**Kick-off: moving target carrier**

We are to design a radio-controlled moving target carrier: a small four-wheeled armoured vehicle that takes a life-size head-and-torso figure about a live-fire range. The figure falls when a bullet hits it and stands up again on its own. Army and police ranges want it because targets on fixed tracks soon become predictable. We will build 40 a year and sell them to range operators.

What they need:

- The figure weighs 7 kg. Its crown stands between 1.65 and 2.1 m above the ground, and it is down within 2 s of a hit. Hits on the vehicle must not count.
- It drives at 10 km/h over grass, gravel and concrete, and clears stones 80 mm high.
- It turns round in a lane 1.5 m wide with the figure up, on dry concrete too.
- It runs for four hours on a charge. Batteries are changed on the range, with the vehicle on its wheels.
- Its working parts survive stray 5.56 and 7.62 ball fired from 100 m or more. Aimed fire at one spot is not asked for.
- It works in rain, to IP23.
- If the radio link is lost for 1 s, it stops and holds itself. A person beside it can stop it by hand. A dead vehicle can be towed off.
- The driver is out of sight of it, so he needs a view ahead.
- It travels on an 800 x 1,200 mm pallet with the figure up, and weighs no more than 240 kg.

Direct cost should stay under €15,000 each.

We are a plate-fabrication shop with a small machine shop. No tool for any one part may cost more than €8,000, and our furnace takes nothing longer than 300 mm.

---

**What sets the loads**

I size at the 240 kg limit, so a wheel carries 240 x 9.81 / 4 = 589 N. Three cases matter.

- Turning on the spot on dry concrete, with a grip of 0.9.
- A side skid on two wheels. Each then takes 1,177 N upright and 1,060 N sideways, a moment of 1,060 x 0.165 = 175 N m at the hub.
- A knock on the raised figure, which has a lever of 1.4 m at the crown.

**Turning in the lane**

Steered front wheels on a 640 mm wheelbase at 30 degrees of lock turn about a point 640 / tan 30 = 1.1 m away, too wide for the lane. I run the two sides against each other instead. The vehicle is 970 x 670 mm over its tyres, so it turns in a circle of 1.18 m.

The price is torque. With a track of 560 mm, each wheel needs 589 x 0.9 x 320/425 x 0.165 = 66 N m.

**Four drives inside the armour**

Hub motors would sit outside the armour. One motor a side would have to give both wheels' torque, and a broken chain would stop the whole side. So each wheel gets its own inboard drive, all four alike.

An in-line drive doesn't fit: inboard of the bearing cartridge 150 mm is left to the hull's middle, and the motor alone is 175 mm long. A right-angle 16:1 reducer lays the motor lengthwise. A 1,100 W servo gives 3.5 x 16 x 0.92 = 51.5 N m rated and 103 N m peak. The turn exceeds the rating, but only for a second or two. At 187 rpm the 330 mm tyre runs at 3.2 m/s.

The reducer carries no wheel load. Two 6206 bearings, 70 mm apart, sit in an aluminium cartridge. Even if both moments added, the outer one would take 175/0.07 + 1,177 x 111/70 = 4.4 kN, against a static rating of about 11 kN. The cartridges' holes are bored after the hull is welded, since welding pulls the walls.

Tyres are solid, because a ball would flatten an air-filled one. They sit on split rims spun from 3 mm aluminium. Flange bolts give 191 mm² of bearing under each head, where a plain 13 mm head gives 69, so they don't sink in.

**Armour from flat plate**

Most upright walls are 8 mm wear steel of 450 HB. Structural steel at 16 mm would add about 0.97 m² x 63 kg/m² = 61 kg, too much for the limit. The plate is bought hard, because the welded hull wouldn't fit our furnace.

Thickness follows exposure. The housing's slope is 6 mm, but at 45 degrees it presents 8.5. The bay ends are 8 mm like the walls: each has a solid tyre in front of it, but a 10 mm slot between tyre and hull leaves a strip uncovered, with a battery behind it. The deck, only grazed, is 4 mm.

The cost aim and 40 a year decide the form: laser-cut flat pieces, welded, with no cast or pressed hull. Among the hull's hard plates, only nose and tail are folded, at an inside radius of four thicknesses. No thread is cut in hard plate; screws pass through it into nuts or softer parts behind.

**Dropping the figure**

A linear actuator would need a moving rod through a gap in the armour. A cross shaft needs only two round seals, so the figure tilts about a shaft in a deck housing and lies down backward.

The axis sits 103 mm behind the post. The bridge's nearest edge then swings at a radius of 147 mm round the housing's rear corner at 131. In the same housing, with the axis under the post, the bridge would strike the roof.

Lying level, the 7 kg figure, its centre about 0.92 m out, asks 63 N m. With post, seat and cradle I estimate 88, and the apron round the seat adds 1.8 x 9.81 x 0.56 = 10, which makes 98. A 250 W servo through 300:1 gives 0.8 x 300 x 0.6 = 144 N m at 60 degrees a second. A clutch that slips at 220 N m shields the worm stage from knocks. That is only 4% under the stage's rating of 230, so each clutch's setting must be checked.

Rubber stops take both ends. At the rear one, 139 mm from the axis, clutch and weight press (220 + 98) / 0.139 = 2.3 kN; its bracket is sized for 2.4.

The post is four 8 mm strips welded to a 50 mm square. At 400 N near its top it sees 153 N m over 16.4 cm³, or 9 MPa, so bullets set its thickness.

**Telling a hit from a bump**

A polyethylene pole, screwed to the figure's skin, carries the shock to a piezo sensor in its foot, inside the post. The seat floats 6 mm above the post's cap on rubber bushes, and a rubber sleeve holds the pole, so no hard path leads up from the hull. A ball on the seat's own edge would count as a hit, so an apron of 8 mm hard plate stands round it on arms of the post's cap, 6 mm clear of the seat. A board in the housing reads the signal. The figure is a rotationally moulded PVC skin filled with foam, a process whose mould should stay within the tooling limit.

**Power, stopping and towing**

Two 25.6 V, 30 Ah packs hold 1,536 Wh, or 5.1 hours at an average of 300 W. A single pack in the hull's middle would have to come out through the belly: only 126 mm is free above the motors, and even a pack of half the capacity is 132 high. Instead, each lies in a side drawer freed by two screws from below.

A bought safety receiver drops the spring brakes after half a second without radio. A stop button stands on the rear deck, in a collar of 8 mm hard plate as high as its head, since a ball could otherwise strike it off. The collar is open above and 110 mm wide inside, for a palm, and the button's contacts open if the head is lost all the same. For towing there are an eye on the tail and a key switch that lifts the wheel brakes electrically.

**Leads that cross the moving joint**

The sensor's lead runs down the post, along the right cheek and into a socket in the shaft's end. Its tail leaves the shaft through a slot inside the housing, so tilting only swings some slack. Wheel motor leads pass under the bulkheads to two two-channel controllers, which serve the cost aim against four single ones. The housing's leads rise through the deck's opening. A camera stands outside on the slope: behind a window, a ball through it would fly on into the housing's works. Only its lead passes the plate, by a 5 mm hole, and 6 mm of plate at 45 degrees leaves no level line through that.

**Building and servicing it**

The hull is welded upside down on its deck, bored and painted. Controls go into the deck, and controllers, cartridges and drives through the open belly; then the belly is closed and the wheels fitted. The electronics tray and the drawers enter through the side bays. The equipped housing is screwed on, then cradle, post and figure. A hatch on the housing's left reaches its electronics. Both side covers must come off before the housing is lifted, as each overhangs a flange screw.

**Check against the brief**

The model that follows lacks the brakes' hand release, the cover for the sensor's lead, the apron's lower part and guards at the bridge's stops, and isn't to be released without them.

- Figure: met, 7 kg, crown at 1.87 m.
- Fall: met by calculation, 1.5 s plus short ramps. It needs 1.05 m free behind the tyres. The bridge closes on the rear buffer with 2.3 kN, and on the roof's stop block with 220 / 0.125 = 1.8 kN as the figure rises. Either can crush a hand, and a fixed guard would stand in the bridge's path. The hazard stays open: a guard that yields, such as a rubber skirt, has to be worked out for both places. They also need a painted warning, not in the model yet, to press the stop button before reaching in; it holds the tilt too, until the reset on the deck.
- Hit sensing: missed for the seat's four nuts. With their screws they hang up to 18 mm below the post's cap, under the apron's foot, and a ball on one counts as a hit. The apron must reach 26 mm lower, with the cap's arms ending at its inner face. That adds 1.8 kg and 1.8 x 9.81 x 0.55 = 10 N m, so the rear bracket would take (220 + 108) / 0.139 = 2.36 kN. That is close to its 2.4, but the steel has reserve: 2,360 x 0.067 = 158 N m over about 3 cm³ is 53 MPa, against a yield of 355. The rest is to be tested, also with balls on the apron, which must not count.
- Speed: met, 3.24 m/s, or 11.7 km/h. For grass and gravel the rated thrust is 4 x 51.5 / 0.165 = 1.25 kN, over half the weight.
- Stones: met, 101 mm under the bay sides.
- Lane: met, 1.18 m; 66 N m against a peak of 103.
- Endurance: not shown. Four hours allow 1,536 / 4 = 384 W, but the 300 W is assumed; the average over a day's driving has to be worked out and measured, and above 384 W the packs must grow. Battery change on its wheels: met.
- Armour: missed for the antennas, the camera and the sensor's lead, which stand outside it. Would the buyer take antennas and camera as spares, changed after a hit? The lead runs open on the cheek and under the bridge, and needs a cover. That has to be worked out: it must come off for the hub's screws, and pass the housing's rear corner, which the bridge clears by only 147 - 131 = 16 mm. The rest is to be tested by firing at a welded corner, a bay end, a wheel's hub and the guard round the deck controls. The plate has no ballistic certificate.
- Rain: designed for IP23, to be tested. The fan's vents rule out the IP54 usual for all-weather machines.
- Radio loss and hand stop: the brakes fall in after 0.5 s without the safety receiver's radio, or at the button. Their hold on a slope is to be tested. Driving commands come by the other radio; the main board must stop and hold the vehicle when that one alone is lost for 1 s, which isn't shown yet.
- Towing: missed for a dead vehicle. The key switch frees the wheels only while the packs hold charge; with flat packs a charger or booster must feed the brakes. The release passes through the controllers, so a failed one may keep two wheels locked. The wheel brakes need a hand release, held open by a hitched tow bar, that also cuts the drives; its linkage has to be worked out.
- View ahead: met by the camera, with a 120 degree lens 0.54 m up and a video link. The link's reach with the driver out of sight is to be tested.
- Pallet: met, 970 x 670 mm.
- Mass: open. The budget is 185 kg; tyres, plate and cradle may take it to about 217, which leaves 23 for the hand release, the lead's cover, the apron's lower part and the guards. That is a tenth of the limit before any of them is counted, so the finished vehicle must be weighed.
- Cost: not costed. Flat plate, four equal drives and bought units serve it, but the parts list must be priced against the €15,000 before release.
- Tooling: not costed. The figure's mould is the largest tool, and a price within €8,000 has yet to be obtained for it.

design.py (build123d, millimetres) builds the pieces and their assembly, and ends with product, the parts list, where each made piece names the folder of its shop programs. Its other words: bodies: what moves as one, the first standing still; joins: how the copies of a body hold; joints: a tree, each at 0 in the pose drawn; stops: copies that meet at the end of a range; couples: gears, screws, belts and cables; rolls: how it runs on the floor; cables: drawn only; order: each copy with the way it comes from, and how far; show: about six seconds of the product at work; along: threaded on before the wire is fixed; yearly: how many are made in a year; spec: the ratings, loads, sizes and flows of such a product; drives: what moves each axis; tools: tool points with their payload; unit: two parts of one bought reducer or screw. Part 1 of 4:

FILE: design.py
"""Radio-controlled moving target carrier: a skid-steered armoured hull with a mannequin on a tilting post."""
import functools
import math
from bisect import bisect
from itertools import accumulate

from build123d import *


# Hull. The upright walls of hull, housing and post stop 5.56 and 7.62 ball from 100 m. Thinner plate does for the slope, which
# stands at 45 degrees, and for roof and deck, which are only grazed.
WALL_T, PLATE, DECK_T = 8, 6, 4
EDGE_BREAK = 0.3  # on the outside plates' cut edges: milled or ground on those over 300 long, tumbled on the rest
HULL_W, HULL_L = 430, 880
DECK_Z, BELLY_Z = 335, 105
BAY_L, BAY_OUT = 274, 108
CHIN_Z, CHIN_ANGLE = 168, 35
ARMOUR_BEND = 4 * WALL_T  # the least that hard plate bears
WALL_X, ROOM_Z = HULL_W / 2 - WALL_T, DECK_Z - DECK_T
CHIN_Y = HULL_L / 2 - (CHIN_Z - BELLY_Z) * math.tan(math.radians(CHIN_ANGLE))
# Safety receiver and radio each have an antenna on the rear deck and one left of the housing, so that one of the two is in sight from any side
REAR_STUB, REAR_BUTTON = (164, 297), (62, 330)
LEFT_STUB, LEFT_ANTENNA = (-172, -104), (-215, -30)
ANTENNAS = [REAR_STUB, LEFT_STUB, REAR_BUTTON, LEFT_ANTENNA]
CLEAR = {2.5: 2.9, 3: 3.4, 4: 4.5, 5: 5.5, 6: 6.6, 8: 9, 10: 11}
PITCH = {3: 0.5, 4: 0.7, 5: 0.8, 6: 1, 8: 1.25, 10: 1.5, 16: 2}
SINK = {2.5: 5.6, 4: 8.96, 6: 13.44, 8: 17.92}  # ISO 10642 heads
# Every rubber gasket holds an ISO 7089 washer at each screw, which stops its squeeze at 20%
WASHER, WASHER_T = {6: (6.4, 12), 8: (8.4, 16)}, 1.6
GASKET_T, GASKET_HOLE = 2, {d: outside - 0.2 for d, (_, outside) in WASHER.items()}
# No thread is cut in hard plate: screws pass through it into nut plates, or into DIN 928 weld nuts (across flats, height)
NUT_PLATE, NUT_PLATE_T, WELD_NUT = 18, 10, {6: (10, 5), 8: (14, 6.5)}
# Belly plate and its rim, the bulkheads, and the deck's opening under the housing
BELLY_T, RIM_W, BELLY_GAP = 3, 18, 1.5
RIM_Z = BELLY_Z + BELLY_T + WASHER_T
RIM_L = 2 * (CHIN_Y - WALL_T / math.cos(math.radians(CHIN_ANGLE)) + (RIM_Z - BELLY_Z) * math.tan(math.radians(CHIN_ANGLE)))
BELLY_INSET = 10
BULKHEAD_Y, BULKHEAD_Z, BULKHEAD_T = 140, 212, 3
CABLE_HOLE, BULKHEAD_HOLE = 32, (120, 240)
BULKHEAD_WINDOWS = {(142, 292): (104, 50), (171, 240): (46, 32), (50, 278): (28, 50)}  # middle: size
DECK_LAND = 24  # under the housing's flange; the rest is open
# Tail: vents with their hoods and filters, and the tow eye
VENT_X, VENT_Z, VENT_SLOT, VENT_PITCH, VENT_SLOTS = 135, 262, (56, 8), 14, 5
FAN, FAN_BORE, FAN_PITCH, FAN_T, FILTER_T, MAT = 80, 76, 71.5, 25, 10, (62, 76, 4)
HOOD_W, HOOD_H, HOOD_OUT = 110, 112, 38
EYE_Z, EYE_T, EYE_R, EYE_OUT, EYE_ROOT, EYE_HOLE = 215, 10, 21, 23, 60, 22
# Controls as (x, y, thread): in a guard on the left bay, beside the housing and the mannequin's sweep
RELEASE, ISOLATOR, CHARGE, RUN_SWITCH, RESET = (-168, 92, 22), (-208, 46, 32), (-222, 102, 22), (-152, 52, 12), (-152, 26, 12)
# The stop button stands on the rear deck, where nothing swings, in a collar as high as its head and wide enough for a palm
STOP, STOP_H, STOP_ROOM = (-150, 370, 22), 40, 110
CONTROLS = (STOP, RELEASE, ISOLATOR, CHARGE, RUN_SWITCH, RESET)
GUARD_X, GUARD_Y, GUARD_H = (-252, -138), (3, 131), 40
# Each bay's side is the front of a drawer, which slides on the belly rim and carries a battery between foam pads
DOOR_T, DOOR_PLAY, DOOR_LIP, FOAM_T, FOAM_SQUEEZED, LINTEL = WALL_T, 1, 4, 3, 2, (12, 8)
DOOR_X = HULL_W / 2 + BAY_OUT - DOOR_T
BAY_X, BAY_Y = DOOR_X - FOAM_SQUEEZED, BAY_L / 2 - WALL_T
DRAWER_X, DRAWER_W, DRAWER_H, DRAWER_T, DRAWER_LIP, DRAWER_WINDOW = 146, 243, 60, 2, 25, (110, 90)
DRAWER_Z, DRAWER_SCREW_PITCH, NUT_BAR = RIM_Z + PLATE, 100, (24, 130, 8)
BATTERY, PAD_L, PAD_Y, PAD_T, PAD_SQUEEZED = (142, 230, 132), 60, 78, 6, 4
BATTERY_X, BATTERY_Z = (DRAWER_X + DRAWER_T + DOOR_X - NUT_BAR[0]) / 2, DRAWER_Z + DRAWER_T + PAD_SQUEEZED
STRAP_W, STRAP_T, STRAP_SCREW_Z, STRAP_PITCH = 40, 3, 165, 22
END_PAD_T, END_PAD_Z = 2, 200  # on each leg of the strap; the two hold the battery fore and aft
# The battery's socket lies outboard of the strap and opens along it; its plug is of the SB120 size
BATTERY_SOCKET, SOCKET_AT, BATTERY_PLUG, PLUG_DEPTH, POLE_PITCH, CONTACT_D = (50, 44, 28), (46, -41), (46, 64, 21), 19, 22, 10
# A bar on each side of the drawer runs under a like one on the bay end, which holds the drawer down once it overhangs
RUNNER, RUNNER_Z, RUNNER_PLAY, RUNNER_X = (100, 12), 136, 1, 160
# A tab on the strap meets the pin of an index plunger when the drawer is out; only with the knob lifted does it come further
DRAWER_TRAVEL, STOP_TAB, PLUNGER_AT, PLUNGER_THREAD, PLUNGER_PIN, PLUNGER_BRACKET = 100, (20, 17), (290, -94), (12, 1.5), (6, 9), 26
# The tray stands in the hull's middle plane, and a hand reaches its faces through the bays; its units as (y, z, turn, screw pitch)
TRAY_L, TRAY_Z, TRAY_T, MOUNT_H, TRAY_BRACKET = 250, (207, 320), 6, 20, (36, 110)
MOUNT_Y, MOUNT_Z = 114, (221, 311)
BUS, CONTACTOR, FUSE = POWER_UNITS = (0, 288, 0, 158), (56, 231, 0, 62), (-40, 226, 0, 74)  # on its left face
CONVERTER, RADIO, RECEIVER = LOGIC_UNITS = (55, 238, 0, 84), (-56, 227, 0, 68), (56, 296, 0, 98)  # on its right face
TRAY_UNITS = POWER_UNITS + LOGIC_UNITS
CHOPPER = (0, 265, 0, 144)  # inside the tail, in the fan's air
EAR_T, BASE_T = 5, 4  # under the screws of the units, and of the controllers
CONTROLLER, CONTROLLER_Z, CONTROLLER_PITCH = (160, 84, 36), 278, (148, 70)
# The wheel motors' leads are moulded in, and plug into the controllers' outer faces: (thread, diameter, length, place up the face)
POWER_PLUG, ENCODER_PLUG, PLUG_X, PLUG_SOCKET_H, PLUG_REACH = (23, 27, 60, -8), (12, 15, 45, 26), 40, 12, 10
# Boards, with the middle of each plug on them
BOARD_T, BOARD_INSET, SPACER_H = 1.6, 4.5, 10
MAIN_BOARD, MAIN_AT = (100, 70), (-56, 284)
MAIN_PLUGS = {"supply": (-32, -28), "fan": (-20, -28), "receiver": (-6, -28), "coil": (8, -28), "run": (28, -28),
              "rear": (-28, 28), "front": (-10, 28), "housing": (8, 28), "radio": (26, 28)}
HIT_BOARD, HIT_AT = (90, 60), (-78, 475)
HIT_PLUGS = {"link": (-24, -23), "driver": (-6, -23), "piezo": (30, -23), "upright": (-22, 23), "down": (-4, 23)}

# Wheels
TRACK, WHEELBASE = 560, 640
TYRE_R, TYRE_W, TREAD_ROWS, TREAD_DEPTH = 165, 110, 20, 8
TYRE_GRIP = 1  # on the rim's seat and flanges
RIM_D, RIM_FLANGE_D, RIM_HALF, RIM_T, RIM_BEND = 102, 134, 48, 3, 5
WHEEL_PCD, WHEEL_BOLTS, PILOT_D = 64, 5, 40
# Cartridge, axle and hub; places are distances from the hull's middle
BEARING_6206, BEARING_6205 = (30, 62, 16), (25, 52, 15)
CLIP_T, CLIP_PLAY, CLIP_GROOVE, SEAL_W, SEAL_D = 2, 0.15, 3, 7, 52  # DIN 472 rings, DIN 3760 seals
KEY_W, KEY_H, KEYSEAT, KEYWAY = 8, 7, 4, 3.3  # DIN 6885
# Bearings sit on k6 journals, and slide in H7 bores with a little end float
SLIP, TIGHT, RING_SLIP, END_FLOAT, LEAD_IN = 0.03, 0.01, 0.02, 0.2, 0.5
SEAT_RELIEF, RELIEF_RAMP = 0.4, 2  # on the diameter, between two bearing seats
CART_X, CART_L, CART_D, CART_FLANGE_D, CART_FLANGE_T, CART_INNER_T = 150, 106, 76, 120, 14, 10
CART_FLATS, CART_PITCH = (96, 86), (76, 64)  # the lower flat clears the belly rim's seam
CART_FACE = WALL_X - CART_X
# An O-ring runs in a bored H8 hole, and enters it by a lead-in of 30 degrees
SPIGOT_PLAY, O_CORD, O_SQUEEZED, O_GROOVE_W, O_LEAD_IN, BONDED_SEAL = 0.08, 2, 1.5, 2.8, 1.2, (10.2, 16, 1.5)
O_GROOVE_D, O_MOUTH = CART_D - 2 * O_SQUEEZED, 2 * O_LEAD_IN * math.tan(math.radians(30))
INNER_BEARING_X, BEARING_PITCH = 161, 70
COLLAR_X, COLLAR_D = INNER_BEARING_X + BEARING_PITCH + BEARING_6206[2], 38
AXLE_X, AXLE_END, STUB_D, NUT_THREAD, LOCK_NUT_T = 88, 326, 25, 16, 7
HUB_X, HUB_L, HUB_D, HUB_T = 259, 38, 82, 8
HUB_FACE = TRACK / 2 - RIM_T - HUB_X
DRIVE_KEY, HUB_KEY = (118, 50), (277, 32)  # middle and length
SPACER_L = BEARING_PITCH - BEARING_6206[2]
INNER_SPACER, AXLE_WASHER = (31, 37), (17, 35, 5)
# Wheel drive: reducer, and motor as (frame, length, pilot, bolt circle, screw, shaft, shaft length)
REDUCER_X, REDUCER_REACH, WHEEL_RATIO = 97, 106, 16
WHEEL_MOTOR = (80, 175, 70, 90, 6, 19, 35)
MOTOR_FLANGE_T = 8

# Deck housing
HOUSING_W, HOUSING_FRONT, HOUSING_REAR, ROOF_Z = 214, -242, 195, 566
KNEE_Z, NOTCH_Z, LIP_Y = 482, 524, -216
FLANGE_W, FLANGE_FRONT, FLANGE_REAR, FLANGE_T, FLANGE_R = 268, -268, 216, 10, 25
FLANGE_Z, FLANGE_INSET = DECK_Z + WASHER_T + FLANGE_T, 12
FLANGE_SCREWS = ([(s * (FLANGE_W / 2 - FLANGE_INSET), -215 + 135 * k) for s in (-1, 1) for k in range(4)]
                 + [(x, y) for x in (-43, 43) for y in (FLANGE_FRONT + FLANGE_INSET, FLANGE_REAR - FLANGE_INSET)])
EYELET_Z, EYELET = 532, 5  # the camera's lead passes the slope here; the plate is thicker than the hole is wide, so no level line does
COVER_Y, COVER_Z, COVER_INSET, COVER_NOTCH = (38, 183), (355, 441), 11, 24
BLOCK_Y, BLOCK = -2, (140, 36)
INSIDE_X = HOUSING_W / 2 - WALL_T
# Openings, rear frame and cover, and the hatch in the left side
FRAME_REAR, FRAME_W = HOUSING_REAR - WALL_T - WASHER_T, 20
FLANGE_OPENING = (2 * INSIDE_X, HOUSING_FRONT + WALL_T, FRAME_REAR - PLATE)
REAR_SCREWS = [(x, z) for x in (-90, 90) for z in (382, 461, 540)] + [(x, z) for x in (-25, 25) for z in (358, 551)]
HAND_HOLE = (104, 24, 390)
HATCH_AT, HATCH, HATCH_R, HATCH_LAP, HATCH_PITCH = (-90, 458), (164, 160), 12, 18, 100
# The shelf hangs from the roof, with its units toward the hatch; camera and rest
INSTRUMENT_X, INSTRUMENT_Y, INSTRUMENT_Z, INSTRUMENT_T = 32, (-174, -46), 426, 3
TILT_DRIVER, SHELF_CLIP = (-142, 482, 90, 94), (-58, 530)
LENS_Y, LENS_Z, CAMERA_NOSE, CAMERA_BODY = -241, 537, (8, 24), (14, 14)  # diameters and lengths
MOUNT_W, MOUNT_FRONT, MOUNT_SPAN, MOUNT_PLAY = 28, -232, (522, 550), 0.25
REST_W, REST_T, REST_Y, REST_END, REST_ROOT, REST_TIP = 56, 4, 262, 286, 40, 22
BUFFER_D, BUFFER_H, BUFFER_STUD, BUFFER_PRELOAD = 40, 20, 23, 1.5

# Tilt joint
PIVOT_Y, PIVOT_Z = 123, 457
CRADLE_W, CRADLE_T, CHEEK_R = 290, 8, 48
BRIDGE_Z, BRIDGE_D = 591, 84
TILT_HUB_D, TILT_HUB_T, TILT_HUB_PCD, TILT_HUB_BOLTS = 80, 10, 62, 6
CHEEK_HOLE, CHEEK_CLIP, LEAD_HOLE = (52, 568), (88, 503), 14
# Tilt shaft, bearing housings, drive and end switches
SHAFT_D, SHOULDER_X, SHAFT_END, SHAFT_BORE, SHAFT_SLOT = 30, 78, 136, 11, (62, 16)
SHIM = (25.1, 35, 0.5)  # DIN 988, chosen to leave the shaft its end float
PLUG_T, PLUG_GRIP, PLUG_HOLE, PLUG_SLIT, LEAD_D = 6, 0.6, 9.5, 1, 3
SOCKET_THREAD, SOCKET_L = (12, 1), 12  # the lead's socket, flush in the shaft's end
CONNECTOR_THREAD, CONNECTOR_REACH, CONNECTOR = (8, 1), 6, (10, 22)  # M8 to IEC 61076-2-104, at each end of the lead
TILT_KEY, TILT_END_KEY = (0, 70), (116, 36)
BOSS_X, BOSS_D, BOSS_BODY_D, BOSS_PLAY, BOSS_THROAT = 72, 62, 68, 0.4, 44
TILT_HUB_X, TILT_BOSS_D, SET_SCREW_X = 96, 40, 120
WORM_CENTRES, WORM_R, WORM_BOX, WORM_W, WORM_REACH, WORM_HUB_D, TILT_RATIO = 63, 62, (108, 102), 96, 160, 45, 300
TILT_MOTOR = (60, 130, 50, 70, 5, 14, 30)
# The reducer rides on the shaft; its torque arm bears through a rubber bush on a lug under the roof
ARM_L, ARM_ANGLE, ARM_T, ARM_PCD, ARM_BUSH = 150, 10, 6, 90, (10.2, 16, 32, 16)  # bush: bore, sleeve, outside, length
LUG_W, LUG_T = 40, 10
CAM_X, CAM_T, CAM_R, CAM_LOBE_R, CAM_LOBE = -62, 10, 31, 40, 24
BRACKET_T, BRACKET_R, BRACKET_PCD, BRACKET_ARM, BRACKET_REACH, BRACKET_TAB = 2, 42, 68, 24, 60, 23
SWITCH_ANGLES, SWITCH_GAP = (-45, 45), 1

# Post and seat
POST, POST_Y, POST_TOP = 50, 20, 1009
FOOT, FOOT_SCREWS = (270, 80), [(x, y) for x in (-90, 90) for y in (-22, 22)]
GUSSET_H, GUSSET_TIP = 40, 6
CAP, CAP_SCREWS = (130, 100), [(x, y) for x in (-50, 50) for y in (-35, 35)]
SEAT, SEAT_Y, SEAT_T = (314, 212), 13, 5
# An apron on arms of the cap keeps balls off the seat's edge, and stands clear of it
APRON, APRON_H, APRON_ARM = (SEAT[0] + 12, SEAT[1] + 12), 16, 40
# The seat floats on four pairs of collared rubber bushes, which line the cap's holes and lie on both its faces. Each screw is tightened on a sleeve,
# which sets their squeeze, and on a washer that can't pass the hole; none of these touches the cap
SEAT_BUSH_D, SEAT_BUSH_NECK, SEAT_BUSH_T, SEAT_BUSH_SQUEEZED, SEAT_BUSH_GRIP = 25, 15, 7, 6, 0.4
SEAT_SLEEVE, SEAT_WASHER = (6.4, 10, PLATE + 2 * SEAT_BUSH_SQUEEZED), (6.4, SEAT_BUSH_D, 2)  # bore, outside, length
POST_Z, SEAT_Z = BRIDGE_Z + 2 * CRADLE_T, POST_TOP + PLATE + SEAT_BUSH_SQUEEZED
POST_BORE = POST - 2 * WALL_T
# The mannequin's floor lies between the seat and four backing plates, which follow its wall and are foamed in; spacers stop the screws from crushing it
FLOOR_AT, FLOOR_HOLE, BACKING, BACKING_TURN = (76, 54), 15.5, (84, 38, 10), 17
FLOOR_SCREWS = [(sx * FLOOR_AT[0], SEAT_Y + sy * FLOOR_AT[1]) for sx in (-1, 1) for sy in (-1, 1)]
FIGURE_Z = SEAT_Z + SEAT_T
# The pole is screwed to the skin by its flange and carries a hit's shock to the sensor in its foot; only rubber joins pole and seat to the post
POLE_D, POLE_WALL, POLE_DOWN, POLE_UP, LEAD_Y = 28, 5, 140, 400, 8
POLE_FLANGE_D, POLE_FLANGE_T, POLE_PCD, POLE_HOLE, POLE_PILOT, POLE_PLAY, SEAT_GAP = 72, 5, 57, 42, 1.8, 0.2, 3
POLE_SCREW, POLE_SCREW_COUNT = (2.5, 10), 8
SLEEVE_L, SLEEVE_DOWN, SLEEVE_GRIP = 110, 130, 0.6
SENSOR_THREAD, SENSOR_L, SENSOR_HEAD = (20, 2), 36, (24, 8)

# Mannequin: rows of (height, half width, front, widest line, back, fullness in front, fullness behind)
FIGURE = [
    (0, 147, -82, 13, 108, 2.4, 2.4), (7, 153, -88, 13, 114, 2.4, 2.4), (22, 151, -89, 13, 113, 2.4, 2.4),
    (60, 143, -89, 13, 106, 2.4, 2.4), (110, 139, -90, 14, 105, 2.4, 2.4), (155, 134, -87, 18, 110, 2.4, 2.5),
    (210, 142, -88, 28, 128, 2.4, 2.6), (270, 155, -88, 42, 150, 2.4, 2.7), (330, 172, -80, 56, 170, 2.4, 2.8),
    (385, 182, -68, 66, 181, 2.5, 2.8), (425, 188, -52, 72, 182, 2.5, 2.7), (443, 202, -42, 74, 179, 2.4, 2.6),
    (457, 232, -34, 75, 176, 2.1, 2.3), (476, 243, -22, 76, 171, 2.1, 2.2), (500, 232, -6, 79, 164, 2.2, 2.2),
    (521, 210, 4, 82, 156, 2.1, 2.2), (535, 176, 8, 80, 146, 2.0, 2.0), (542, 114, 8, 70, 134, 1.9, 1.9),
    (551, 72, 4, 60, 121, 2.0, 2.0), (567, 59, -1, 55, 113, 2.0, 2.0), (600, 58, -7, 50, 110, 2.0, 2.0),
    (609, 59, -26, 47, 110, 1.8, 2.0), (617, 61, -50, 44, 110, 1.7, 2.0), (630, 63, -57, 41, 111, 1.8, 2.0),
    (662, 69, -58, 36, 112, 2.0, 2.1), (700, 77, -60, 31, 117, 2.3, 2.1), (742, 80, -63, 29, 121, 2.5, 2.1),
    (772, 76, -60, 28, 118, 2.4, 2.1), (798, 67, -50, 27, 105, 2.3, 2.1), (820, 52, -33, 26, 85, 2.1, 2.0),
    (835, 32, -11, 25, 61, 2.0, 2.0), (842, 12, 11, 25, 39, 2.0, 2.0)]
# Relief of the front, mirrored: (x, height, half width, reach down, reach up, rise, slant, fullness)
RELIEF = [
    (78, 364, 70, 32, 100, 21, 12, 1.6),  # pectoral
    (192, 488, 42, 45, 42, 14, 0, 1.2),  # deltoid
    (142, 470, 19, 55, 45, -8, -20, 1),  # groove beside the deltoid
    (80, 513, 64, 11, 10, 6, 4, 1.3),  # collar bone
    (0, 528, 16, 12, 16, -5, 0, 1),  # pit of the neck
    (27, 564, 12, 34, 34, 4, -22, 1),  # neck muscle
    (52, 272, 44, 23, 29, 11, -20, 1.5), (42, 210, 31, 21, 27, 9, -10, 1.5),  # upper abdominals
    (40, 158, 29, 19, 23, 8, 0, 1.5), (0, 80, 64, 64, 40, 6, 0, 1.3),  # lower abdominals
    (0, 116, 11, 12, 14, -6, 0, 1),  # navel
    (108, 226, 30, 13, 16, 5, -30, 1), (100, 184, 26, 13, 16, 4, -30, 1),  # ribs
    (112, 112, 28, 38, 34, 6, 20, 1.2),  # oblique
    (30, 745, 34, 9, 18, 6, 0, 1.5),  # brow
    (33, 725, 22, 17, 11, -11, 0, 1.3), (33, 724, 13, 7, 7, 2, 0, 1),  # eye socket and lid
    (48, 698, 18, 16, 13, 4, 15, 1), (45, 664, 15, 20, 20, -3, 0, 1),  # cheek bone and hollow
    (0, 693, 13, 12, 36, 19, 0, 1), (14, 689, 9, 9, 10, 5, 0, 1),  # nose and its wings
    (0, 668, 22, 7, 10, 6, 0, 1), (0, 651, 19, 8, 7, 6, 0, 1),  # lips
    (0, 659, 25, 5, 5, -2, 0, 1), (0, 626, 22, 11, 12, 6, 0, 1.3)]  # mouth and chin
SHOULDER = (176, 530, 48, 45, 7)  # the cap of the deltoid: x, height, half width, reach, lift
SKIN_T = 4
BUSH = (6.4, 15, SKIN_T)  # the floor's spacer: bore, outside, length
FIGURE_H = FIGURE[-1][0]


def figure_rows(step=12, face_step=4.5, face=(605, 755)):
    """The rows at close steps, on curves through the given ones that never overshoot them."""
    spans = [math.hypot(b[0] - a[0], 0.6 * max(abs(b[i] - a[i]) for i in (1, 2, 4))) for a, b in zip(FIGURE, FIGURE[1:])]
    rates = [[(v - u) / s for u, v in zip(a, b)] for a, b, s in zip(FIGURE, FIGURE[1:], spans)]
    slopes = [rates[0], *([2 * p * q / (p + q) if p * q > 0 else 0 for p, q in zip(a, b)] for a, b in zip(rates, rates[1:])), rates[-1]]
    starts, rows, run = [0, *accumulate(spans)], [], 0
    while run < starts[-1] - step / 2:
        k = bisect(starts, run) - 1
        t, s = (run - starts[k]) / spans[k], spans[k]
        rows.append([(1 + 2 * t) * (1 - t) ** 2 * a + t * (1 - t) ** 2 * s * p + t * t * (3 - 2 * t) * b + t * t * (t - 1) * s * q
                     for a, b, p, q in zip(FIGURE[k], FIGURE[k + 1], slopes[k], slopes[k + 1])])
        away = max(face[0] - rows[-1][0], rows[-1][0] - face[1], 0)
        run += min(step, face_step + away / 15)
    return [*rows, FIGURE[-1]]


def relief(x, z):
    total = 0
    for cx, cz, wide, down, up, rise, slant, full in RELIEF:
        c, s = math.cos(math.radians(slant)), math.sin(math.radians(slant))
        for dx in (x - cx, -x - cx) if cx else (x,):
            u, v = dx * c + (z - cz) * s, (z - cz) * c - dx * s
            total += rise * math.exp(-((u / wide) ** 2 + (v / (up if v > 0 else down)) ** 2) ** full)
    return total


def lifted(x, z):
    cx, cz, wide, reach, lift = SHOULDER
    return z + lift * math.exp(-((abs(x) - cx) / wide) ** 2 - ((z - cz) / reach) ** 2)


def figure_ring(row, front, back=12):
    """Points round one row: along the front from -x to +x, then along the back."""
    z, half, y0, mid, y1, *powers = row
    ring = []
    for depth, n, count, way in ((y0 - mid, powers[0], front, 1), (y1 - mid, powers[1], back, -1)):
        turns = [k * math.pi / 400 for k in range(401)]
        fine = [(-way * half * math.copysign(abs(math.cos(t)) ** (2 / n), math.cos(t)), abs(math.sin(t)) ** (2 / n)) for t in turns]
        run = [0, *accumulate(math.hypot(b[0] - a[0], depth * (b[1] - a[1])) for a, b in zip(fine, fine[1:]))]
        for k in range(count):
            s = run[-1] * (k / count + (0.04 * math.sin(2 * math.pi * k / count) if way > 0 else 0))
            i = bisect(run, s) - 1
            x, rise = (a + (b - a) * (s - run[i]) / (run[i + 1] - run[i]) for a, b in zip(fine[i], fine[i + 1]))
            ring.append(Vector(x, mid + depth * rise - (relief(x, z) * math.sin(rise * math.pi / 2) if way > 0 else 0), lifted(x, z)))
    return ring


@functools.cache
def figure(wall=0, front=32):
    """The mannequin as one lofted body; with wall, the room inside a skin of that thickness."""
    rings = [figure_ring(row, front) for row in figure_rows()]
    if wall:
        last, inner = len(rings) - 1, []
        for i, ring in enumerate(rings):
            below, above = rings[max(i - 1, 0)], rings[min(i + 1, last)]
            moved = [p - (ring[(j + 1) % len(ring)] - ring[j - 1]).cross(above[j] - below[j]).normalized() * wall for j, p in enumerate(ring)]
            inner.append(moved)
        inner[0] = [Vector((7 * p.X + q.X) / 8, (7 * p.Y + q.Y) / 8, wall) for p, q in zip(*inner[:2])]
        inner[-1] = [Vector(p.X, p.Y, FIGURE_H - wall) for p in inner[-1]]
        rings = inner
    wires = []
    for ring in rings:
        ends = [(ring[(j + 1) % len(ring)] - ring[j - 1]) / 2 for j in (0, front)]
        halves = ((ring[:front + 1], ends), (ring[front:] + ring[:1], ends[::-1]))
        wires.append(Wire([Edge.make_spline(points, ways, parameters=list(range(len(points))), scale=False) for points, ways in halves]))
    return Solid.make_loft(wires)


LOW = (Align.CENTER, Align.CENTER, Align.MIN)
HIGH = (Align.CENTER, Align.CENTER, Align.MAX)
CUT = Mode.SUBTRACT


def polar(r, angle):
    return r * math.cos(math.radians(angle)), r * math.sin(math.radians(angle))


def circle_of(diameter, count, start=0):
    return [polar(diameter / 2, start + 360 * k / count) for k in range(count)]


def corners(dx, dy, x=0, y=0):
    return [(x + i * dx / 2, y + j * dy / 2) for i in (-1, 1) for j in (-1, 1)]


def ears(unit):
    x, y, turn, pitch = unit
    return [(x + dx, y + dy) for dx, dy in circle_of(pitch, 2, turn)]


def board_holes(size, x=0, y=0):
    return corners(size[0] - 2 * BOARD_INSET, size[1] - 2 * BOARD_INSET, x, y)


def outline(points, plane=Plane.XY):
    with BuildSketch(plane) as sketch:
        with BuildLine():
            Polyline(*points, close=True)
        make_face()
    return sketch.sketch


def half_section(points):
    """(diameter, z) points as a sketch to revolve about Z."""
    return outline([(d / 2, z) for d, z in points], Plane.XZ)


def beside(points, t):
    """The polyline that runs t to the left of the given one."""
    ways = [(Vector(b) - Vector(a)).normalized() for a, b in zip(points, points[1:])]
    lefts = [Vector(-w.Y, w.X) for w in ways]
    return [tuple(Vector(p) + (a + b) * (t / (1 + a.dot(b))))[:2] for p, a, b in zip(points, [lefts[0], *lefts], [*lefts, lefts[-1]])]


def bent_section(points, t, radius, plane=Plane.XY):
    """Section of a sheet bent with that inside radius; the metal lies left of the points."""
    other = beside(points, t)
    with BuildSketch(plane) as sketch:
        with BuildLine():
            Polyline(*points, *other[::-1], close=True)
        make_face()
        for a, b, c, opposite in zip(points, points[1:], points[2:], other[1:]):
            left = (Vector(b) - Vector(a)).cross(Vector(c) - Vector(b)).Z > 0
            for corner, r in ((b, radius + t * left), (opposite, radius + t * (not left))):
                fillet(sketch.vertices().sort_by_distance(corner)[0], r)
    return sketch.sketch


def holes(points, d, plane=Plane.XY):
    """Through holes in the part that is being built."""
    with Locations(*[plane * Pos(*p) for p in points]):
        Hole(d / 2, depth=HULL_L)


def sunk_holes(points, size, z):
    with Locations(*[(x, y, z) for x, y in points]):
        CounterSinkHole(CLEAR[size] / 2, SINK[size] / 2, counter_sink_angle=90)


def keyseat(d, middle, length, width=KEY_W, depth=KEYSEAT):
    """A closed seat on the +x side of a shaft along Z, as a sketch to extrude outward."""
    with BuildSketch(Plane((d / 2 - depth, 0, middle), x_dir=(0, 0, 1), z_dir=(1, 0, 0))) as sketch:
        SlotOverall(length, width)
    return sketch.sketch


def keyway(d, length, z=0):
    with Locations((0, 0, z)):
        Box(d / 2 + KEYWAY, KEY_W, length, align=(Align.MIN, Align.CENTER, Align.MIN), mode=CUT)


# ---------------------------------------------------------------- hull

def hull_plan(length, x=HULL_W / 2, bay_x=HULL_W / 2 + BAY_OUT, bay_y=BAY_L / 2):
    """The cross of hull and bays."""
    y = length / 2
    right = [(x, -y), (x, -bay_y), (bay_x, -bay_y), (bay_x, bay_y), (x, bay_y), (x, y)]
    return outline(right + [(-a, -b) for a, b in right])


def belly_screws():
    x, y = WALL_X - BELLY_INSET, RIM_L / 2 - BELLY_INSET - 3
    bay_x, bay_y = BAY_X - BELLY_INSET, BAY_Y - BELLY_INSET
    quarter = [(x / 3, y), (x, y), (x, (y + bay_y) / 2), (x, bay_y), (bay_x, bay_y)]
    return [p for a, b in quarter for p in corners(2 * a, 2 * b)] + [(s * bay_x, 0) for s in (-1, 1)]


BELLY_SCREWS, DRAWER_SCREWS = belly_screws(), corners(2 * (BAY_X - BELLY_INSET), DRAWER_SCREW_PITCH)
END_PROFILE = [(CHIN_Y, BELLY_Z), (HULL_L / 2, CHIN_Z), (HULL_L / 2, ROOM_Z)]
FAN_SCREWS = [p for s in (-1, 1) for p in corners(FAN_PITCH, FAN_PITCH, s * VENT_X, VENT_Z)]
CONTROLLER_SCREWS = corners(*CONTROLLER_PITCH, 0, CONTROLLER_Z)
TRAY_SCREWS = [p for unit in TRAY_UNITS for p in ears(unit)]
MOUNTS = [(s * MOUNT_Y, z) for s in (-1, 1) for z in MOUNT_Z]
CART_SCREWS = corners(*CART_PITCH)


def flat_plate(width, height, thickness=PLATE):
    with BuildPart() as plate:
        with BuildSketch():
            Rectangle(width, height)
        extrude(amount=thickness)
    return plate.part


def lead_in(x, y, d, z, way):
    """Opens the mouth of an O-ring's bore at the face z; way points into the plate."""
    with Locations(Plane((x, y, z), z_dir=(0, 0, way))):
        Cone((d + O_MOUTH) / 2, d / 2, O_LEAD_IN, align=LOW, mode=CUT)


def deck_opening():
    with Locations((0, (FLANGE_FRONT + FLANGE_REAR) / 2)):
        RectangleRounded(FLANGE_W - 2 * DECK_LAND, FLANGE_REAR - FLANGE_FRONT - 2 * DECK_LAND, 15, mode=CUT)


def make_deck():
    with BuildPart() as deck:
        with BuildSketch():
            add(hull_plan(HULL_L))
            deck_opening()
        extrude(amount=DECK_T, dir=(0, 0, 1))
        holes(FLANGE_SCREWS, CLEAR[8])
        holes(ANTENNAS, 12.5)
        for x, y, thread in CONTROLS:
            holes([(x, y)], thread + 0.5)
    return deck.part


def make_nut_plate():
    with BuildPart() as plate:
        with BuildSketch():
            RectangleRounded(NUT_PLATE, NUT_PLATE, 3)
        extrude(amount=NUT_PLATE_T)
        holes([(0, 0)], 8)
    return plate.part


def make_guard_side():
    return flat_plate(GUARD_Y[1] - GUARD_Y[0], GUARD_H, WALL_T)


def make_guard_end():
    return flat_plate(GUARD_X[1] - GUARD_X[0] - WALL_T, GUARD_H, WALL_T)


def make_stop_collar():
    """One of four plates round the stop button, each lapping over the next. The cut corner at its foot lets rain out."""
    with BuildPart() as plate:
        with BuildSketch() as plan:
            with Locations((-STOP_ROOM / 2, 0)):
                Rectangle(STOP_ROOM + WALL_T, GUARD_H, align=Align.MIN)
            chamfer(plan.vertices().sort_by_distance((-STOP_ROOM / 2, 0))[0], 6)
        extrude(amount=WALL_T)
    return plate.part


def make_nose_plate():
    with BuildPart() as nose:
        extrude(bent_section(END_PROFILE, WALL_T, ARMOUR_BEND, Plane.YZ), HULL_W / 2, both=True)
    return nose.part


def make_tail_plate():
    with BuildPart() as tail:
        extrude(bent_section(END_PROFILE, WALL_T, ARMOUR_BEND, Plane.YZ), HULL_W / 2, both=True)
        with BuildSketch(Plane.XZ):
            with Locations((-VENT_X, VENT_Z), (VENT_X, VENT_Z)), GridLocations(1, VENT_PITCH, 1, VENT_SLOTS):
                SlotOverall(*VENT_SLOT)
        extrude(amount=-HULL_L, mode=CUT)
        holes(FAN_SCREWS + ears(CHOPPER), CLEAR[4], Plane.XZ)
    return tail.part


def make_tow_eye():
    """Stands on x = 0."""
    with BuildPart() as eye:
        with BuildSketch():
            Polygon((0, -EYE_ROOT / 2), (EYE_OUT, -EYE_R), (EYE_OUT, EYE_R), (0, EYE_ROOT / 2), align=None)
            with Locations((EYE_OUT, 0)):
                Circle(EYE_R)
        extrude(amount=EYE_T)
        holes([(EYE_OUT, 0)], EYE_HOLE)
    return eye.part


def make_side_wall():
    """Lies with the hull's y along X and its z along Y. It serves both sides, so its bore, which is finished in the welded hull, has a lead-in at each face."""
    _, knee, top = beside(END_PROFILE, WALL_T)
    heel = (CHIN_Y - WALL_T / math.cos(math.radians(CHIN_ANGLE)), BELLY_Z)
    with BuildPart() as wall:
        with BuildSketch() as plan:
            Polygon((BAY_L / 2, BELLY_Z), heel, knee, top, (BAY_L / 2, ROOM_Z), align=None)
            fillet(plan.vertices().sort_by_distance(knee)[0], ARMOUR_BEND)
        extrude(amount=WALL_T)
        holes([(WHEELBASE / 2, TYRE_R)], CART_D)
        for z, way in ((0, 1), (WALL_T, -1)):
            lead_in(WHEELBASE / 2, TYRE_R, CART_D, z, way)
        holes([(WHEELBASE / 2 + x, TYRE_R + y) for x, y in CART_SCREWS], CLEAR[10])
    return wall.part


def make_bay_end():
    return flat_plate(BAY_X - WALL_X, ROOM_Z - BELLY_Z, WALL_T)


def make_lintel():
    """Over a bay's opening: with the bay ends and the belly rim, it makes the frame that the drawer seals on."""
    return flat_plate(LINTEL[0], 2 * BAY_Y, LINTEL[1])


def belly_opening():
    return hull_plan(RIM_L - 2 * RIM_W - 6, WALL_X - RIM_W, BAY_X - RIM_W, BAY_Y - RIM_W)


def belly_plan():
    return hull_plan(RIM_L - 8, WALL_X - BELLY_GAP, BAY_X - BELLY_GAP, BAY_Y - BELLY_GAP)


def make_belly_rim():
    with BuildPart() as rim:
        extrude(hull_plan(RIM_L, WALL_X, BAY_X, BAY_Y), PLATE, dir=(0, 0, 1))
        extrude(belly_opening(), PLATE, dir=(0, 0, 1), mode=CUT)
        holes(BELLY_SCREWS, 6)
        holes(DRAWER_SCREWS, CLEAR[6])
    return rim.part


def make_belly_gasket():
    with BuildPart() as gasket:
        extrude(belly_plan(), GASKET_T, dir=(0, 0, 1))
        extrude(belly_opening(), GASKET_T, dir=(0, 0, 1), mode=CUT)
        holes(BELLY_SCREWS + DRAWER_SCREWS, GASKET_HOLE[6])
    return gasket.part


def make_belly_plate():
    with BuildPart() as belly:
        extrude(belly_plan(), BELLY_T, dir=(0, 0, 1))
        holes(BELLY_SCREWS + DRAWER_SCREWS, CLEAR[6])
    return belly.part


def make_bulkhead():
    with BuildPart() as bulkhead:
        with BuildSketch() as plan:
            with Locations((0, (ROOM_Z + BULKHEAD_Z) / 2)):
                Rectangle(2 * WALL_X, ROOM_Z - BULKHEAD_Z)
            chamfer(plan.vertices().group_by(Axis.Y)[-1], 10)  # passes the deck's seam
            for (x, z), size in BULKHEAD_WINDOWS.items():
                with Locations((-x, z), (x, z)):
                    RectangleRounded(*size, 10, mode=CUT)
        extrude(amount=BULKHEAD_T)
        holes([(s * BULKHEAD_HOLE[0], BULKHEAD_HOLE[1]) for s in (-1, 1)], CABLE_HOLE)
        holes(CONTROLLER_SCREWS, 4)
    return bulkhead.part


def make_vent_hood():
    """With its cheeks and lid, a baffle of hard plate over a vent; it is open only below."""
    return flat_plate(HOOD_W, HOOD_H, WALL_T)


def make_hood_cheek():
    return flat_plate(HOOD_OUT - WALL_T, HOOD_H)


def make_hood_lid():
    return flat_plate(HOOD_W, HOOD_OUT)


# The drawer's tray is drawn where it lies in the right bay
DOOR_Z = (BELLY_Z - DOOR_LIP, ROOM_Z - DOOR_PLAY)
STRAP_Y, STRAP_Z = DRAWER_W / 2 - DRAWER_T, BATTERY_Z + BATTERY[2] + PAD_SQUEEZED + STRAP_T
STRAP_SCREWS = [(BATTERY_X + s * STRAP_PITCH / 2, STRAP_SCREW_Z) for s in (-1, 1)]
TAB_X, TAB_TOP = PLUNGER_AT[0] - PLUNGER_PIN[0] / 2 - DRAWER_TRAVEL, STRAP_Z - STRAP_T + STOP_TAB[1]
PLUNGER_Z = TAB_TOP + 1


def make_bay_side():
    """It faces the shooter on every crossing run, with a battery behind it. Fingers start the drawer by its lower edge; at the stop, both hands go under the tray."""
    with BuildPart() as side:
        with BuildSketch():
            with Locations((0, sum(DOOR_Z) / 2)):
                Rectangle(BAY_L, DOOR_Z[1] - DOOR_Z[0])
        extrude(amount=DOOR_T)
    return side.part


def make_bay_gasket():
    bottom, top = DRAWER_Z - DOOR_PLAY / 2, ROOM_Z - LINTEL[1]
    with BuildPart() as gasket:
        with BuildSketch():
            with Locations((0, (RIM_Z + DOOR_Z[1]) / 2)):
                Rectangle(BAY_L, DOOR_Z[1] - RIM_Z)
            with Locations((0, (bottom + top) / 2)):
                RectangleRounded(2 * BAY_Y, top - bottom, 3, mode=CUT)
        extrude(amount=FOAM_T)
    return gasket.part


def make_battery_tray():
    """A channel with a lip at its inner end."""
    y, top, start = DRAWER_W / 2, DRAWER_Z + DRAWER_H, DRAWER_X + 4 * DRAWER_T
    sides = [(-y, top), (-y, DRAWER_Z), (y, DRAWER_Z), (y, top)]
    lip = [(DRAWER_X, DRAWER_Z + DRAWER_LIP), (DRAWER_X, DRAWER_Z), (start, DRAWER_Z)]
    with BuildPart() as tray:
        extrude(bent_section(sides, DRAWER_T, DRAWER_T, Plane.YZ.offset(start)), DOOR_X - start, dir=(1, 0, 0))
        extrude(bent_section(lip, DRAWER_T, DRAWER_T, Plane.XZ), PAD_Y, both=True)
        with BuildSketch(Plane.XY.offset(DRAWER_Z)):
            with Locations((BATTERY_X, 0)):
                RectangleRounded(*DRAWER_WINDOW, 10)
        extrude(amount=DRAWER_T, mode=CUT)
        holes(DRAWER_SCREWS[2:], CLEAR[6])
        holes(STRAP_SCREWS, CLEAR[5], Plane.XZ)
    return tray.part


def make_nut_bar():
    """Takes the two screws that lock the drawer from below, and stops the battery."""
    width, length, thickness = NUT_BAR
    with BuildPart() as bar:
        with BuildSketch():
            with Locations((DOOR_X - width / 2, 0)):
                Rectangle(width, length)
        extrude(amount=thickness)
        holes(DRAWER_SCREWS[2:], 6)
    return bar.part

def make_runner():
    with BuildPart() as runner:
        with BuildSketch() as plan:
            Rectangle(*RUNNER)
            chamfer(plan.vertices(), 2)
        extrude(amount=PLATE)
    return runner.part


def make_plunger_bracket():
    """Lies about the plunger, and reaches along -Y to the bay end."""
    with BuildPart() as bracket:
        with BuildSketch():
            Circle(PLUNGER_BRACKET / 2)
            Rectangle(PLUNGER_BRACKET, BAY_Y + PLUNGER_AT[1], align=(Align.CENTER, Align.MAX))
        extrude(amount=PLATE)
        holes([(0, 0)], PLUNGER_THREAD[0])
    return bracket.part


def make_battery_strap():
    """Pressed down on its pads, and screwed between the tray's sides. The tab at its inner edge is the drawer's stop."""
    foot = STRAP_SCREW_Z - 10
    profile = [(STRAP_Y, foot), (STRAP_Y, STRAP_Z), (-STRAP_Y, STRAP_Z), (-STRAP_Y, foot)]
    tab = [(BATTERY_X, STRAP_Z), (TAB_X, STRAP_Z), (TAB_X, TAB_TOP)]
    with BuildPart() as strap:
        extrude(bent_section(profile, STRAP_T, STRAP_T, Plane.YZ.offset(BATTERY_X)), STRAP_W / 2, both=True)
        extrude(bent_section(tab, STRAP_T, STRAP_T, Plane.XZ.offset(-PLUNGER_AT[1])), STOP_TAB[0] / 2, both=True)
        holes(STRAP_SCREWS, 5, Plane.XZ)
    return strap.part


def foam_pad(thickness):
    with BuildPart() as pad:
        with BuildSketch():
            RectangleRounded(STRAP_W, PAD_L, 4)
        extrude(amount=thickness)
    return pad.part


def make_battery_pad():
    return foam_pad(PAD_T)


def make_end_pad():
    return foam_pad(END_PAD_T)


def make_tray():
    """Lies with the hull's y along X and its z along Y. It comes out through the right bay."""
    with BuildPart() as tray:
        with BuildSketch():
            with Locations((0, sum(TRAY_Z) / 2)):
                RectangleRounded(TRAY_L, TRAY_Z[1] - TRAY_Z[0], 6)
        extrude(amount=TRAY_T)
        holes(MOUNTS, CLEAR[6])
        holes(TRAY_SCREWS, 4)
        holes(board_holes(MAIN_BOARD, *MAIN_AT), 3)
    return tray.part


def make_tray_bracket():
    width, height = TRAY_BRACKET
    with BuildPart() as bracket:
        with BuildSketch():
            with Locations((BULKHEAD_Y - width / 2, BULKHEAD_Z + height / 2)):
                Rectangle(width, height)
        extrude(amount=PLATE)
        holes(MOUNTS[2:], 6)
    return bracket.part


def bare_board(size):
    with BuildPart() as board:
        with BuildSketch():
            RectangleRounded(*size, 2)
        extrude(amount=BOARD_T)
        holes(board_holes(size), 3.2)
    return board.part


def make_main_board():
    return bare_board(MAIN_BOARD)


def make_hit_board():
    return bare_board(HIT_BOARD)


# ---------------------------------------------------------------- wheel bearings, axle and wheel

CART_SHOULDER, CART_CLIP = COLLAR_X - CART_X, INNER_BEARING_X - END_FLOAT - CLIP_T - CART_X
CART_NOSE_D, CART_BORE = CART_D - SPIGOT_PLAY, BEARING_6206[1] + RING_SLIP
O_RING_Z = CART_FACE + WALL_T / 2
BETWEEN_SEATS = (INNER_BEARING_X + BEARING_6206[2] + 2, INNER_BEARING_X + BEARING_PITCH - 2)


def seat_relief(d, change, origin=0):
    """Between the wheel bearings' seats, so that a bearing fits only where it sits or enters."""
    start, end = (x - origin for x in BETWEEN_SEATS)
    return [(d, start), (d + change, start + RELIEF_RAMP), (d + change, end - RELIEF_RAMP), (d, end)]


CART_RELIEF = seat_relief(CART_BORE, SEAT_RELIEF, CART_X)


def make_cartridge():
    bore, c = CART_BORE, LEAD_IN
    with BuildPart() as cartridge:
        revolve(half_section([
            (bore + 2 * c, 0), (CART_FLANGE_D, 0), (CART_FLANGE_D, CART_INNER_T), (CART_D, CART_INNER_T),
            (CART_D, CART_FACE - CART_FLANGE_T), (CART_FLANGE_D, CART_FACE - CART_FLANGE_T), (CART_FLANGE_D, CART_FACE),
            (CART_NOSE_D, CART_FACE), (CART_NOSE_D, CART_L - 2), (CART_NOSE_D - 4, CART_L), (SEAL_D + 2 * c, CART_L), (SEAL_D, CART_L - c),
            (SEAL_D, CART_SHOULDER), (bore, CART_SHOULDER), *CART_RELIEF[::-1], (bore, c)]), Axis.Z)
        Box(*CART_FLATS, CART_L, align=LOW, mode=Mode.INTERSECT)
        revolve(groove(O_GROOVE_D, CART_D, O_RING_Z - O_GROOVE_W / 2, O_GROOVE_W), Axis.Z, mode=CUT)
        revolve(groove(bore - 1, BEARING_6206[1] + CLIP_GROOVE, CART_CLIP, CLIP_T + CLIP_PLAY), Axis.Z, mode=CUT)
        with Locations(*CART_SCREWS):  # the driver reaches the reducer's screws through the wall's, which lie in line with them
            Cylinder(CLEAR[6] / 2, CART_INNER_T, align=LOW, mode=CUT)
        with Locations(*[(x, y, CART_FACE) for x, y in CART_SCREWS]):
            Cylinder(10 / 2, CART_FLANGE_T, align=HIGH, mode=CUT)
    return cartridge.part


def groove(d0, d1, z, width):
    return half_section([(d0, z), (d1, z), (d1, z + width), (d0, z + width)])


STUB, JOURNAL = STUB_D - SLIP, BEARING_6206[0] + TIGHT
LOCK_THREAD_X, LOCK_RELIEF = CART_X + 1, (INNER_BEARING_X - 1.5, 3, 27.6)  # M30 x 1.5; start, width, diameter
NUT_THREAD_X = HUB_X + HUB_L - 2
NUT_RELIEF = (NUT_THREAD_X, 4, 13)
AXLE_INNER = [(STUB - 2, AXLE_X), (STUB, AXLE_X + 1), (STUB, LOCK_THREAD_X), (28, LOCK_THREAD_X), (30, LOCK_THREAD_X + 1),
              (30, LOCK_RELIEF[0] + 0.5), (JOURNAL, LOCK_RELIEF[0] + 2.5), (JOURNAL, COLLAR_X), (COLLAR_D - 2 * LEAD_IN, COLLAR_X), (COLLAR_D, COLLAR_X + LEAD_IN)]
AXLE_OUTER = [(NUT_THREAD - 3, AXLE_END), (NUT_THREAD, AXLE_END - 1.5), (NUT_THREAD, NUT_THREAD_X), (STUB - 2, NUT_THREAD_X),
              (STUB, NUT_THREAD_X - 1), (STUB, HUB_X), (COLLAR_D - 2, HUB_X), (COLLAR_D, HUB_X - 2)]  # the seal goes on over this end
AXLE_RELIEF, CENTRE_D = seat_relief(JOURNAL, -SEAT_RELIEF), 5


def centre_hole(z, d):
    revolve(half_section([(0, z), (d, z), (0, z + d / 2 / math.tan(math.radians(30)))]), Axis.Z, mode=CUT)


def make_axle():
    with BuildPart() as axle:
        revolve(half_section([(0, AXLE_X), *AXLE_INNER, *AXLE_OUTER[::-1], (0, AXLE_END)]), Axis.Z)
        for z, width, d in (LOCK_RELIEF, NUT_RELIEF):
            revolve(groove(d, COLLAR_D, z, width), Axis.Z, mode=CUT)
        revolve(half_section(AXLE_RELIEF), Axis.Z, mode=CUT)
        centre_hole(AXLE_X, CENTRE_D)
        for key in (DRIVE_KEY, HUB_KEY):
            extrude(keyseat(STUB_D, *key), KEY_H, mode=CUT)
    return axle.part


def sleeve(bore, outside, length):
    with BuildPart() as ring:
        Cylinder(outside / 2, length, align=LOW)
        Cylinder(bore / 2, length, align=LOW, mode=CUT)
    return ring.part


def make_inner_spacer():
    return sleeve(*INNER_SPACER, SPACER_L)


WHEEL_HOLES = circle_of(WHEEL_PCD, WHEEL_BOLTS, 180)
HUB_PILOT = PILOT_D - 0.2
HUB_OUTER = [(HUB_PILOT - 2, HUB_L), (HUB_PILOT, HUB_L - 1), (HUB_PILOT, HUB_FACE), (HUB_D - 2, HUB_FACE), (HUB_D, HUB_FACE - 1)]
HUB_INNER = [(PILOT_D + 2, 0), (PILOT_D + 4, 1), (PILOT_D + 4, HUB_FACE - HUB_T), (HUB_D - 2, HUB_FACE - HUB_T), (HUB_D, HUB_FACE - HUB_T + 1)]


def keyed_bore(d, length):
    return [(d + 2 * LEAD_IN, length), (d, length - LEAD_IN), (d, LEAD_IN), (d + 2 * LEAD_IN, 0)]


def make_wheel_hub():
    with BuildPart() as hub:
        revolve(half_section([*HUB_INNER, *HUB_OUTER[::-1], *keyed_bore(STUB_D, HUB_L)]), Axis.Z)
        keyway(STUB_D, HUB_L)
        holes(WHEEL_HOLES, 8)
    return hub.part


RIM_PROFILE = [(PILOT_D / 2, 0), (RIM_D / 2, 0), (RIM_D / 2, RIM_HALF - RIM_T), (RIM_FLANGE_D / 2, RIM_HALF - RIM_T)]


def make_rim_half():
    """Half of a split 4 inch rim; two stand back to back."""
    with BuildPart() as rim:
        revolve(bent_section(RIM_PROFILE, RIM_T, RIM_BEND, Plane.XZ), Axis.Z)
        holes(WHEEL_HOLES, CLEAR[8])
    return rim.part


def tyre_section(crown, shoulder):
    """Half the tyre's section; the tread falls from the crown's radius to the shoulder's."""
    bead, side, seat = RIM_HALF - RIM_T + TYRE_GRIP, TYRE_W / 2, RIM_D / 2 - TYRE_GRIP
    with BuildSketch(Plane.XZ) as sketch:
        with BuildLine() as line:
            Polyline((seat, 0), (seat, bead - 6), (seat + 6, bead), (RIM_FLANGE_D / 2 + 1, bead), (72, side - 4), (84, side - 3), (86, side - 1))
            ThreePointArc((86, side - 1), (104, side), (122, side - 1))
            Polyline((122, side - 1), (124, side - 2.5), (138, side - 3), (shoulder, side - 7))
            mirror(line.edges(), Plane.XZ)
            ThreePointArc((shoulder, side - 7), (crown, 0), (shoulder, 7 - side))
        make_face()
    return sketch.sketch


def make_tyre():
    """Solid industrial tyre; each row has a long and a short block, left and right in turn."""
    pitch, shoulder, side = 2 * math.pi * TYRE_R / TREAD_ROWS, TYRE_R - 7, TYRE_W / 2
    across = [(-side - 5, 7), (-16, 4), (12, -9), (side + 5, -8)]
    floor = [(side + 6, 136), (side - 15, shoulder - TREAD_DEPTH + 2), (8, TYRE_R - TREAD_DEPTH)]
    room = [(side + 6, TYRE_R + 5), *floor, *[(-u, r) for u, r in floor[::-1]], (-side - 6, TYRE_R + 5)]
    with BuildPart() as groove_across:
        extrude(outline(across + beside(across, 8)[::-1], Plane.XY.offset(125)), 50, dir=(0, 0, 1))
        extrude(outline(room, Plane.XZ), pitch, both=True, mode=Mode.INTERSECT)
    radial = [Plane((0, 0, 0), x_dir=(0, 0, 1), z_dir=(*polar(1, 180 * (k + 1) / TREAD_ROWS), 0)) for k in range(4)]
    with BuildPart() as grooves:
        with Locations(*radial[0::2]):
            add(groove_across.part)
        for plane, (offset, shift) in zip(radial[1::2], ((-16, 7), (21, -4))):
            along = [(offset + 7, shift - pitch / 2), (offset - 6, shift + pitch / 2)]
            extrude(outline(along + beside(along, 5)[::-1], plane.offset(shoulder)), 12, dir=plane.z_dir)
    with BuildPart() as tyre:
        revolve(tyre_section(TYRE_R, shoulder), Axis.Z)
        with PolarLocations(0, TREAD_ROWS // 2):
            add(grooves.part, mode=CUT)
    return tyre.part


# ---------------------------------------------------------------- deck housing

ROOF_UNDER = ROOF_Z - PLATE
COVER_SCREWS = [(y, z) for y in (COVER_Y[0] + COVER_INSET, COVER_Y[1] - COVER_INSET - 5) for z in (COVER_Z[0] + COVER_INSET, COVER_Z[1] - COVER_INSET)]
HATCH_SCREWS = corners(HATCH[0] + HATCH_LAP, HATCH_PITCH, *HATCH_AT) + corners(HATCH_PITCH, HATCH[1] + HATCH_LAP, *HATCH_AT)
HIT_SCREWS = board_holes(HIT_BOARD[::-1], *HIT_AT)
BLOCK_SCREWS = [(s * 45, BLOCK_Y) for s in (-1, 1)]
REST_Z = PIVOT_Z + PIVOT_Y - POST_Y - BRIDGE_D / 2 - BUFFER_H + BUFFER_PRELOAD
# The slope's outer face where the camera's lead passes it: X up the slope, Z inward
SLOPE = Plane((0, HOUSING_FRONT + EYELET_Z - KNEE_Z, EYELET_Z), x_dir=(0, 1, 1), z_dir=(0, 1, -1))
LENS = Plane((0, LENS_Y, LENS_Z), x_dir=(1, 0, 0), z_dir=(0, 1, 0))
FRONT_TOP = KNEE_Z - PLATE / math.sqrt(2)
ARM_AT = (PIVOT_Y - polar(ARM_L, ARM_ANGLE)[0], PIVOT_Z + polar(ARM_L, ARM_ANGLE)[1])


def flange_opening():
    width, front, rear = FLANGE_OPENING
    with Locations((0, (front + rear) / 2)):
        RectangleRounded(width, rear - front, 15, mode=CUT)


def flange_plate(thickness, hole, opening):
    with BuildPart() as flange:
        with BuildSketch():
            with Locations((0, (FLANGE_FRONT + FLANGE_REAR) / 2)):
                RectangleRounded(FLANGE_W, FLANGE_REAR - FLANGE_FRONT, FLANGE_R)
            opening()
        extrude(amount=thickness)
        holes(FLANGE_SCREWS, hole)
    return flange.part


def make_housing_flange():
    return flange_plate(FLANGE_T, CLEAR[8], flange_opening)


def make_housing_gasket():
    return flange_plate(GASKET_T, GASKET_HOLE[8], deck_opening)


def hand_hole(mode=Mode.ADD):
    with Locations((sum(COVER_Y) / 2, HAND_HOLE[2])):
        SlotOverall(*HAND_HOLE[:2], mode=mode)


def hatch(lap=0, mode=Mode.ADD):
    """The left side's opening, or what laps over it, as seen from outside."""
    with Locations((-HATCH_AT[0], HATCH_AT[1])):
        RectangleRounded(HATCH[0] + 2 * lap, HATCH[1] + 2 * lap, HATCH_R, mode=mode)


def housing_side(way, opening, screws):
    """Lies with the hull's y along way * X and its z along Y, the outer face up."""
    points = [(HOUSING_FRONT, FLANGE_Z), (FRAME_REAR, FLANGE_Z), (FRAME_REAR, ROOF_UNDER), (LIP_Y + 2, ROOF_UNDER),
              (HOUSING_FRONT + NOTCH_Z - KNEE_Z, NOTCH_Z), (HOUSING_FRONT, KNEE_Z)]
    with BuildPart() as side:
        with BuildSketch():
            Polygon(*[(way * y, z) for y, z in points][::way], align=None)
            opening(mode=CUT)
        extrude(amount=WALL_T)
        holes([(way * PIVOT_Y, PIVOT_Z)], BOSS_D + BOSS_PLAY)
        holes([(way * y, z) for y, z in screws], CLEAR[6])
    return side.part


def make_right_housing_side():
    return housing_side(1, hand_hole, COVER_SCREWS)


def make_left_housing_side():
    return housing_side(-1, hatch, HATCH_SCREWS)


def make_housing_front():
    return flat_plate(2 * INSIDE_X, FRONT_TOP - FLANGE_Z, WALL_T)


def make_housing_slope():
    """From the knee to the roof, about the hole for the camera's lead. The knee is a seam, as hard plate can't be folded that sharply."""
    down, up = ((z - EYELET_Z) * math.sqrt(2) for z in (KNEE_Z, ROOF_UNDER))
    with BuildPart() as slope:
        with BuildSketch():
            with Locations(((down + up) / 2, 0)):
                Rectangle(up - down, 2 * INSIDE_X)
            Circle(EYELET / 2, mode=CUT)
        extrude(amount=PLATE)
    return slope.part


def make_camera_mount():
    """Stands outside on the slope, over the lead's hole, and holds the camera level. It is drawn where it sits, and set in sealant."""
    bottom, top = MOUNT_SPAN
    seat = [(HOUSING_FRONT + z - KNEE_Z, z) for z in MOUNT_SPAN]
    with BuildPart() as mount:
        extrude(outline([(MOUNT_FRONT, bottom), *seat, (MOUNT_FRONT, top)], Plane.YZ), MOUNT_W / 2, both=True)
        with Locations(LENS.offset(CAMERA_NOSE[1])):
            Cylinder(CAMERA_BODY[0] / 2 + MOUNT_PLAY, 2 * MOUNT_W, align=LOW, mode=CUT)
            Cylinder(CAMERA_NOSE[0] / 2 + MOUNT_PLAY, CAMERA_NOSE[1], align=HIGH, mode=CUT)
    return mount.part


def make_roof():
    with BuildPart() as roof:
        with BuildSketch():
            with Locations((0, (LIP_Y + FRAME_REAR) / 2)):
                Rectangle(HOUSING_W, FRAME_REAR - LIP_Y)
        extrude(amount=PLATE)
        holes(BLOCK_SCREWS, CLEAR[6])
    return roof.part


def rear_plate(width, bottom, top, thickness, screw, opening):
    """Lies with the hull's z along Y."""
    with BuildPart() as plate:
        with BuildSketch():
            with Locations((0, (bottom + top) / 2)):
                Rectangle(width, top - bottom)
            if opening:
                with Locations((0, (FLANGE_Z + ROOF_UNDER + 2) / 2)):
                    RectangleRounded(2 * (INSIDE_X - FRAME_W), ROOF_UNDER - FLANGE_Z - 2 * FRAME_W - 2, 6, mode=CUT)
        extrude(amount=thickness)
        holes(REAR_SCREWS, screw)
    return plate.part


def make_rear_frame():
    return rear_plate(2 * INSIDE_X, FLANGE_Z, ROOF_UNDER, PLATE, 6, True)
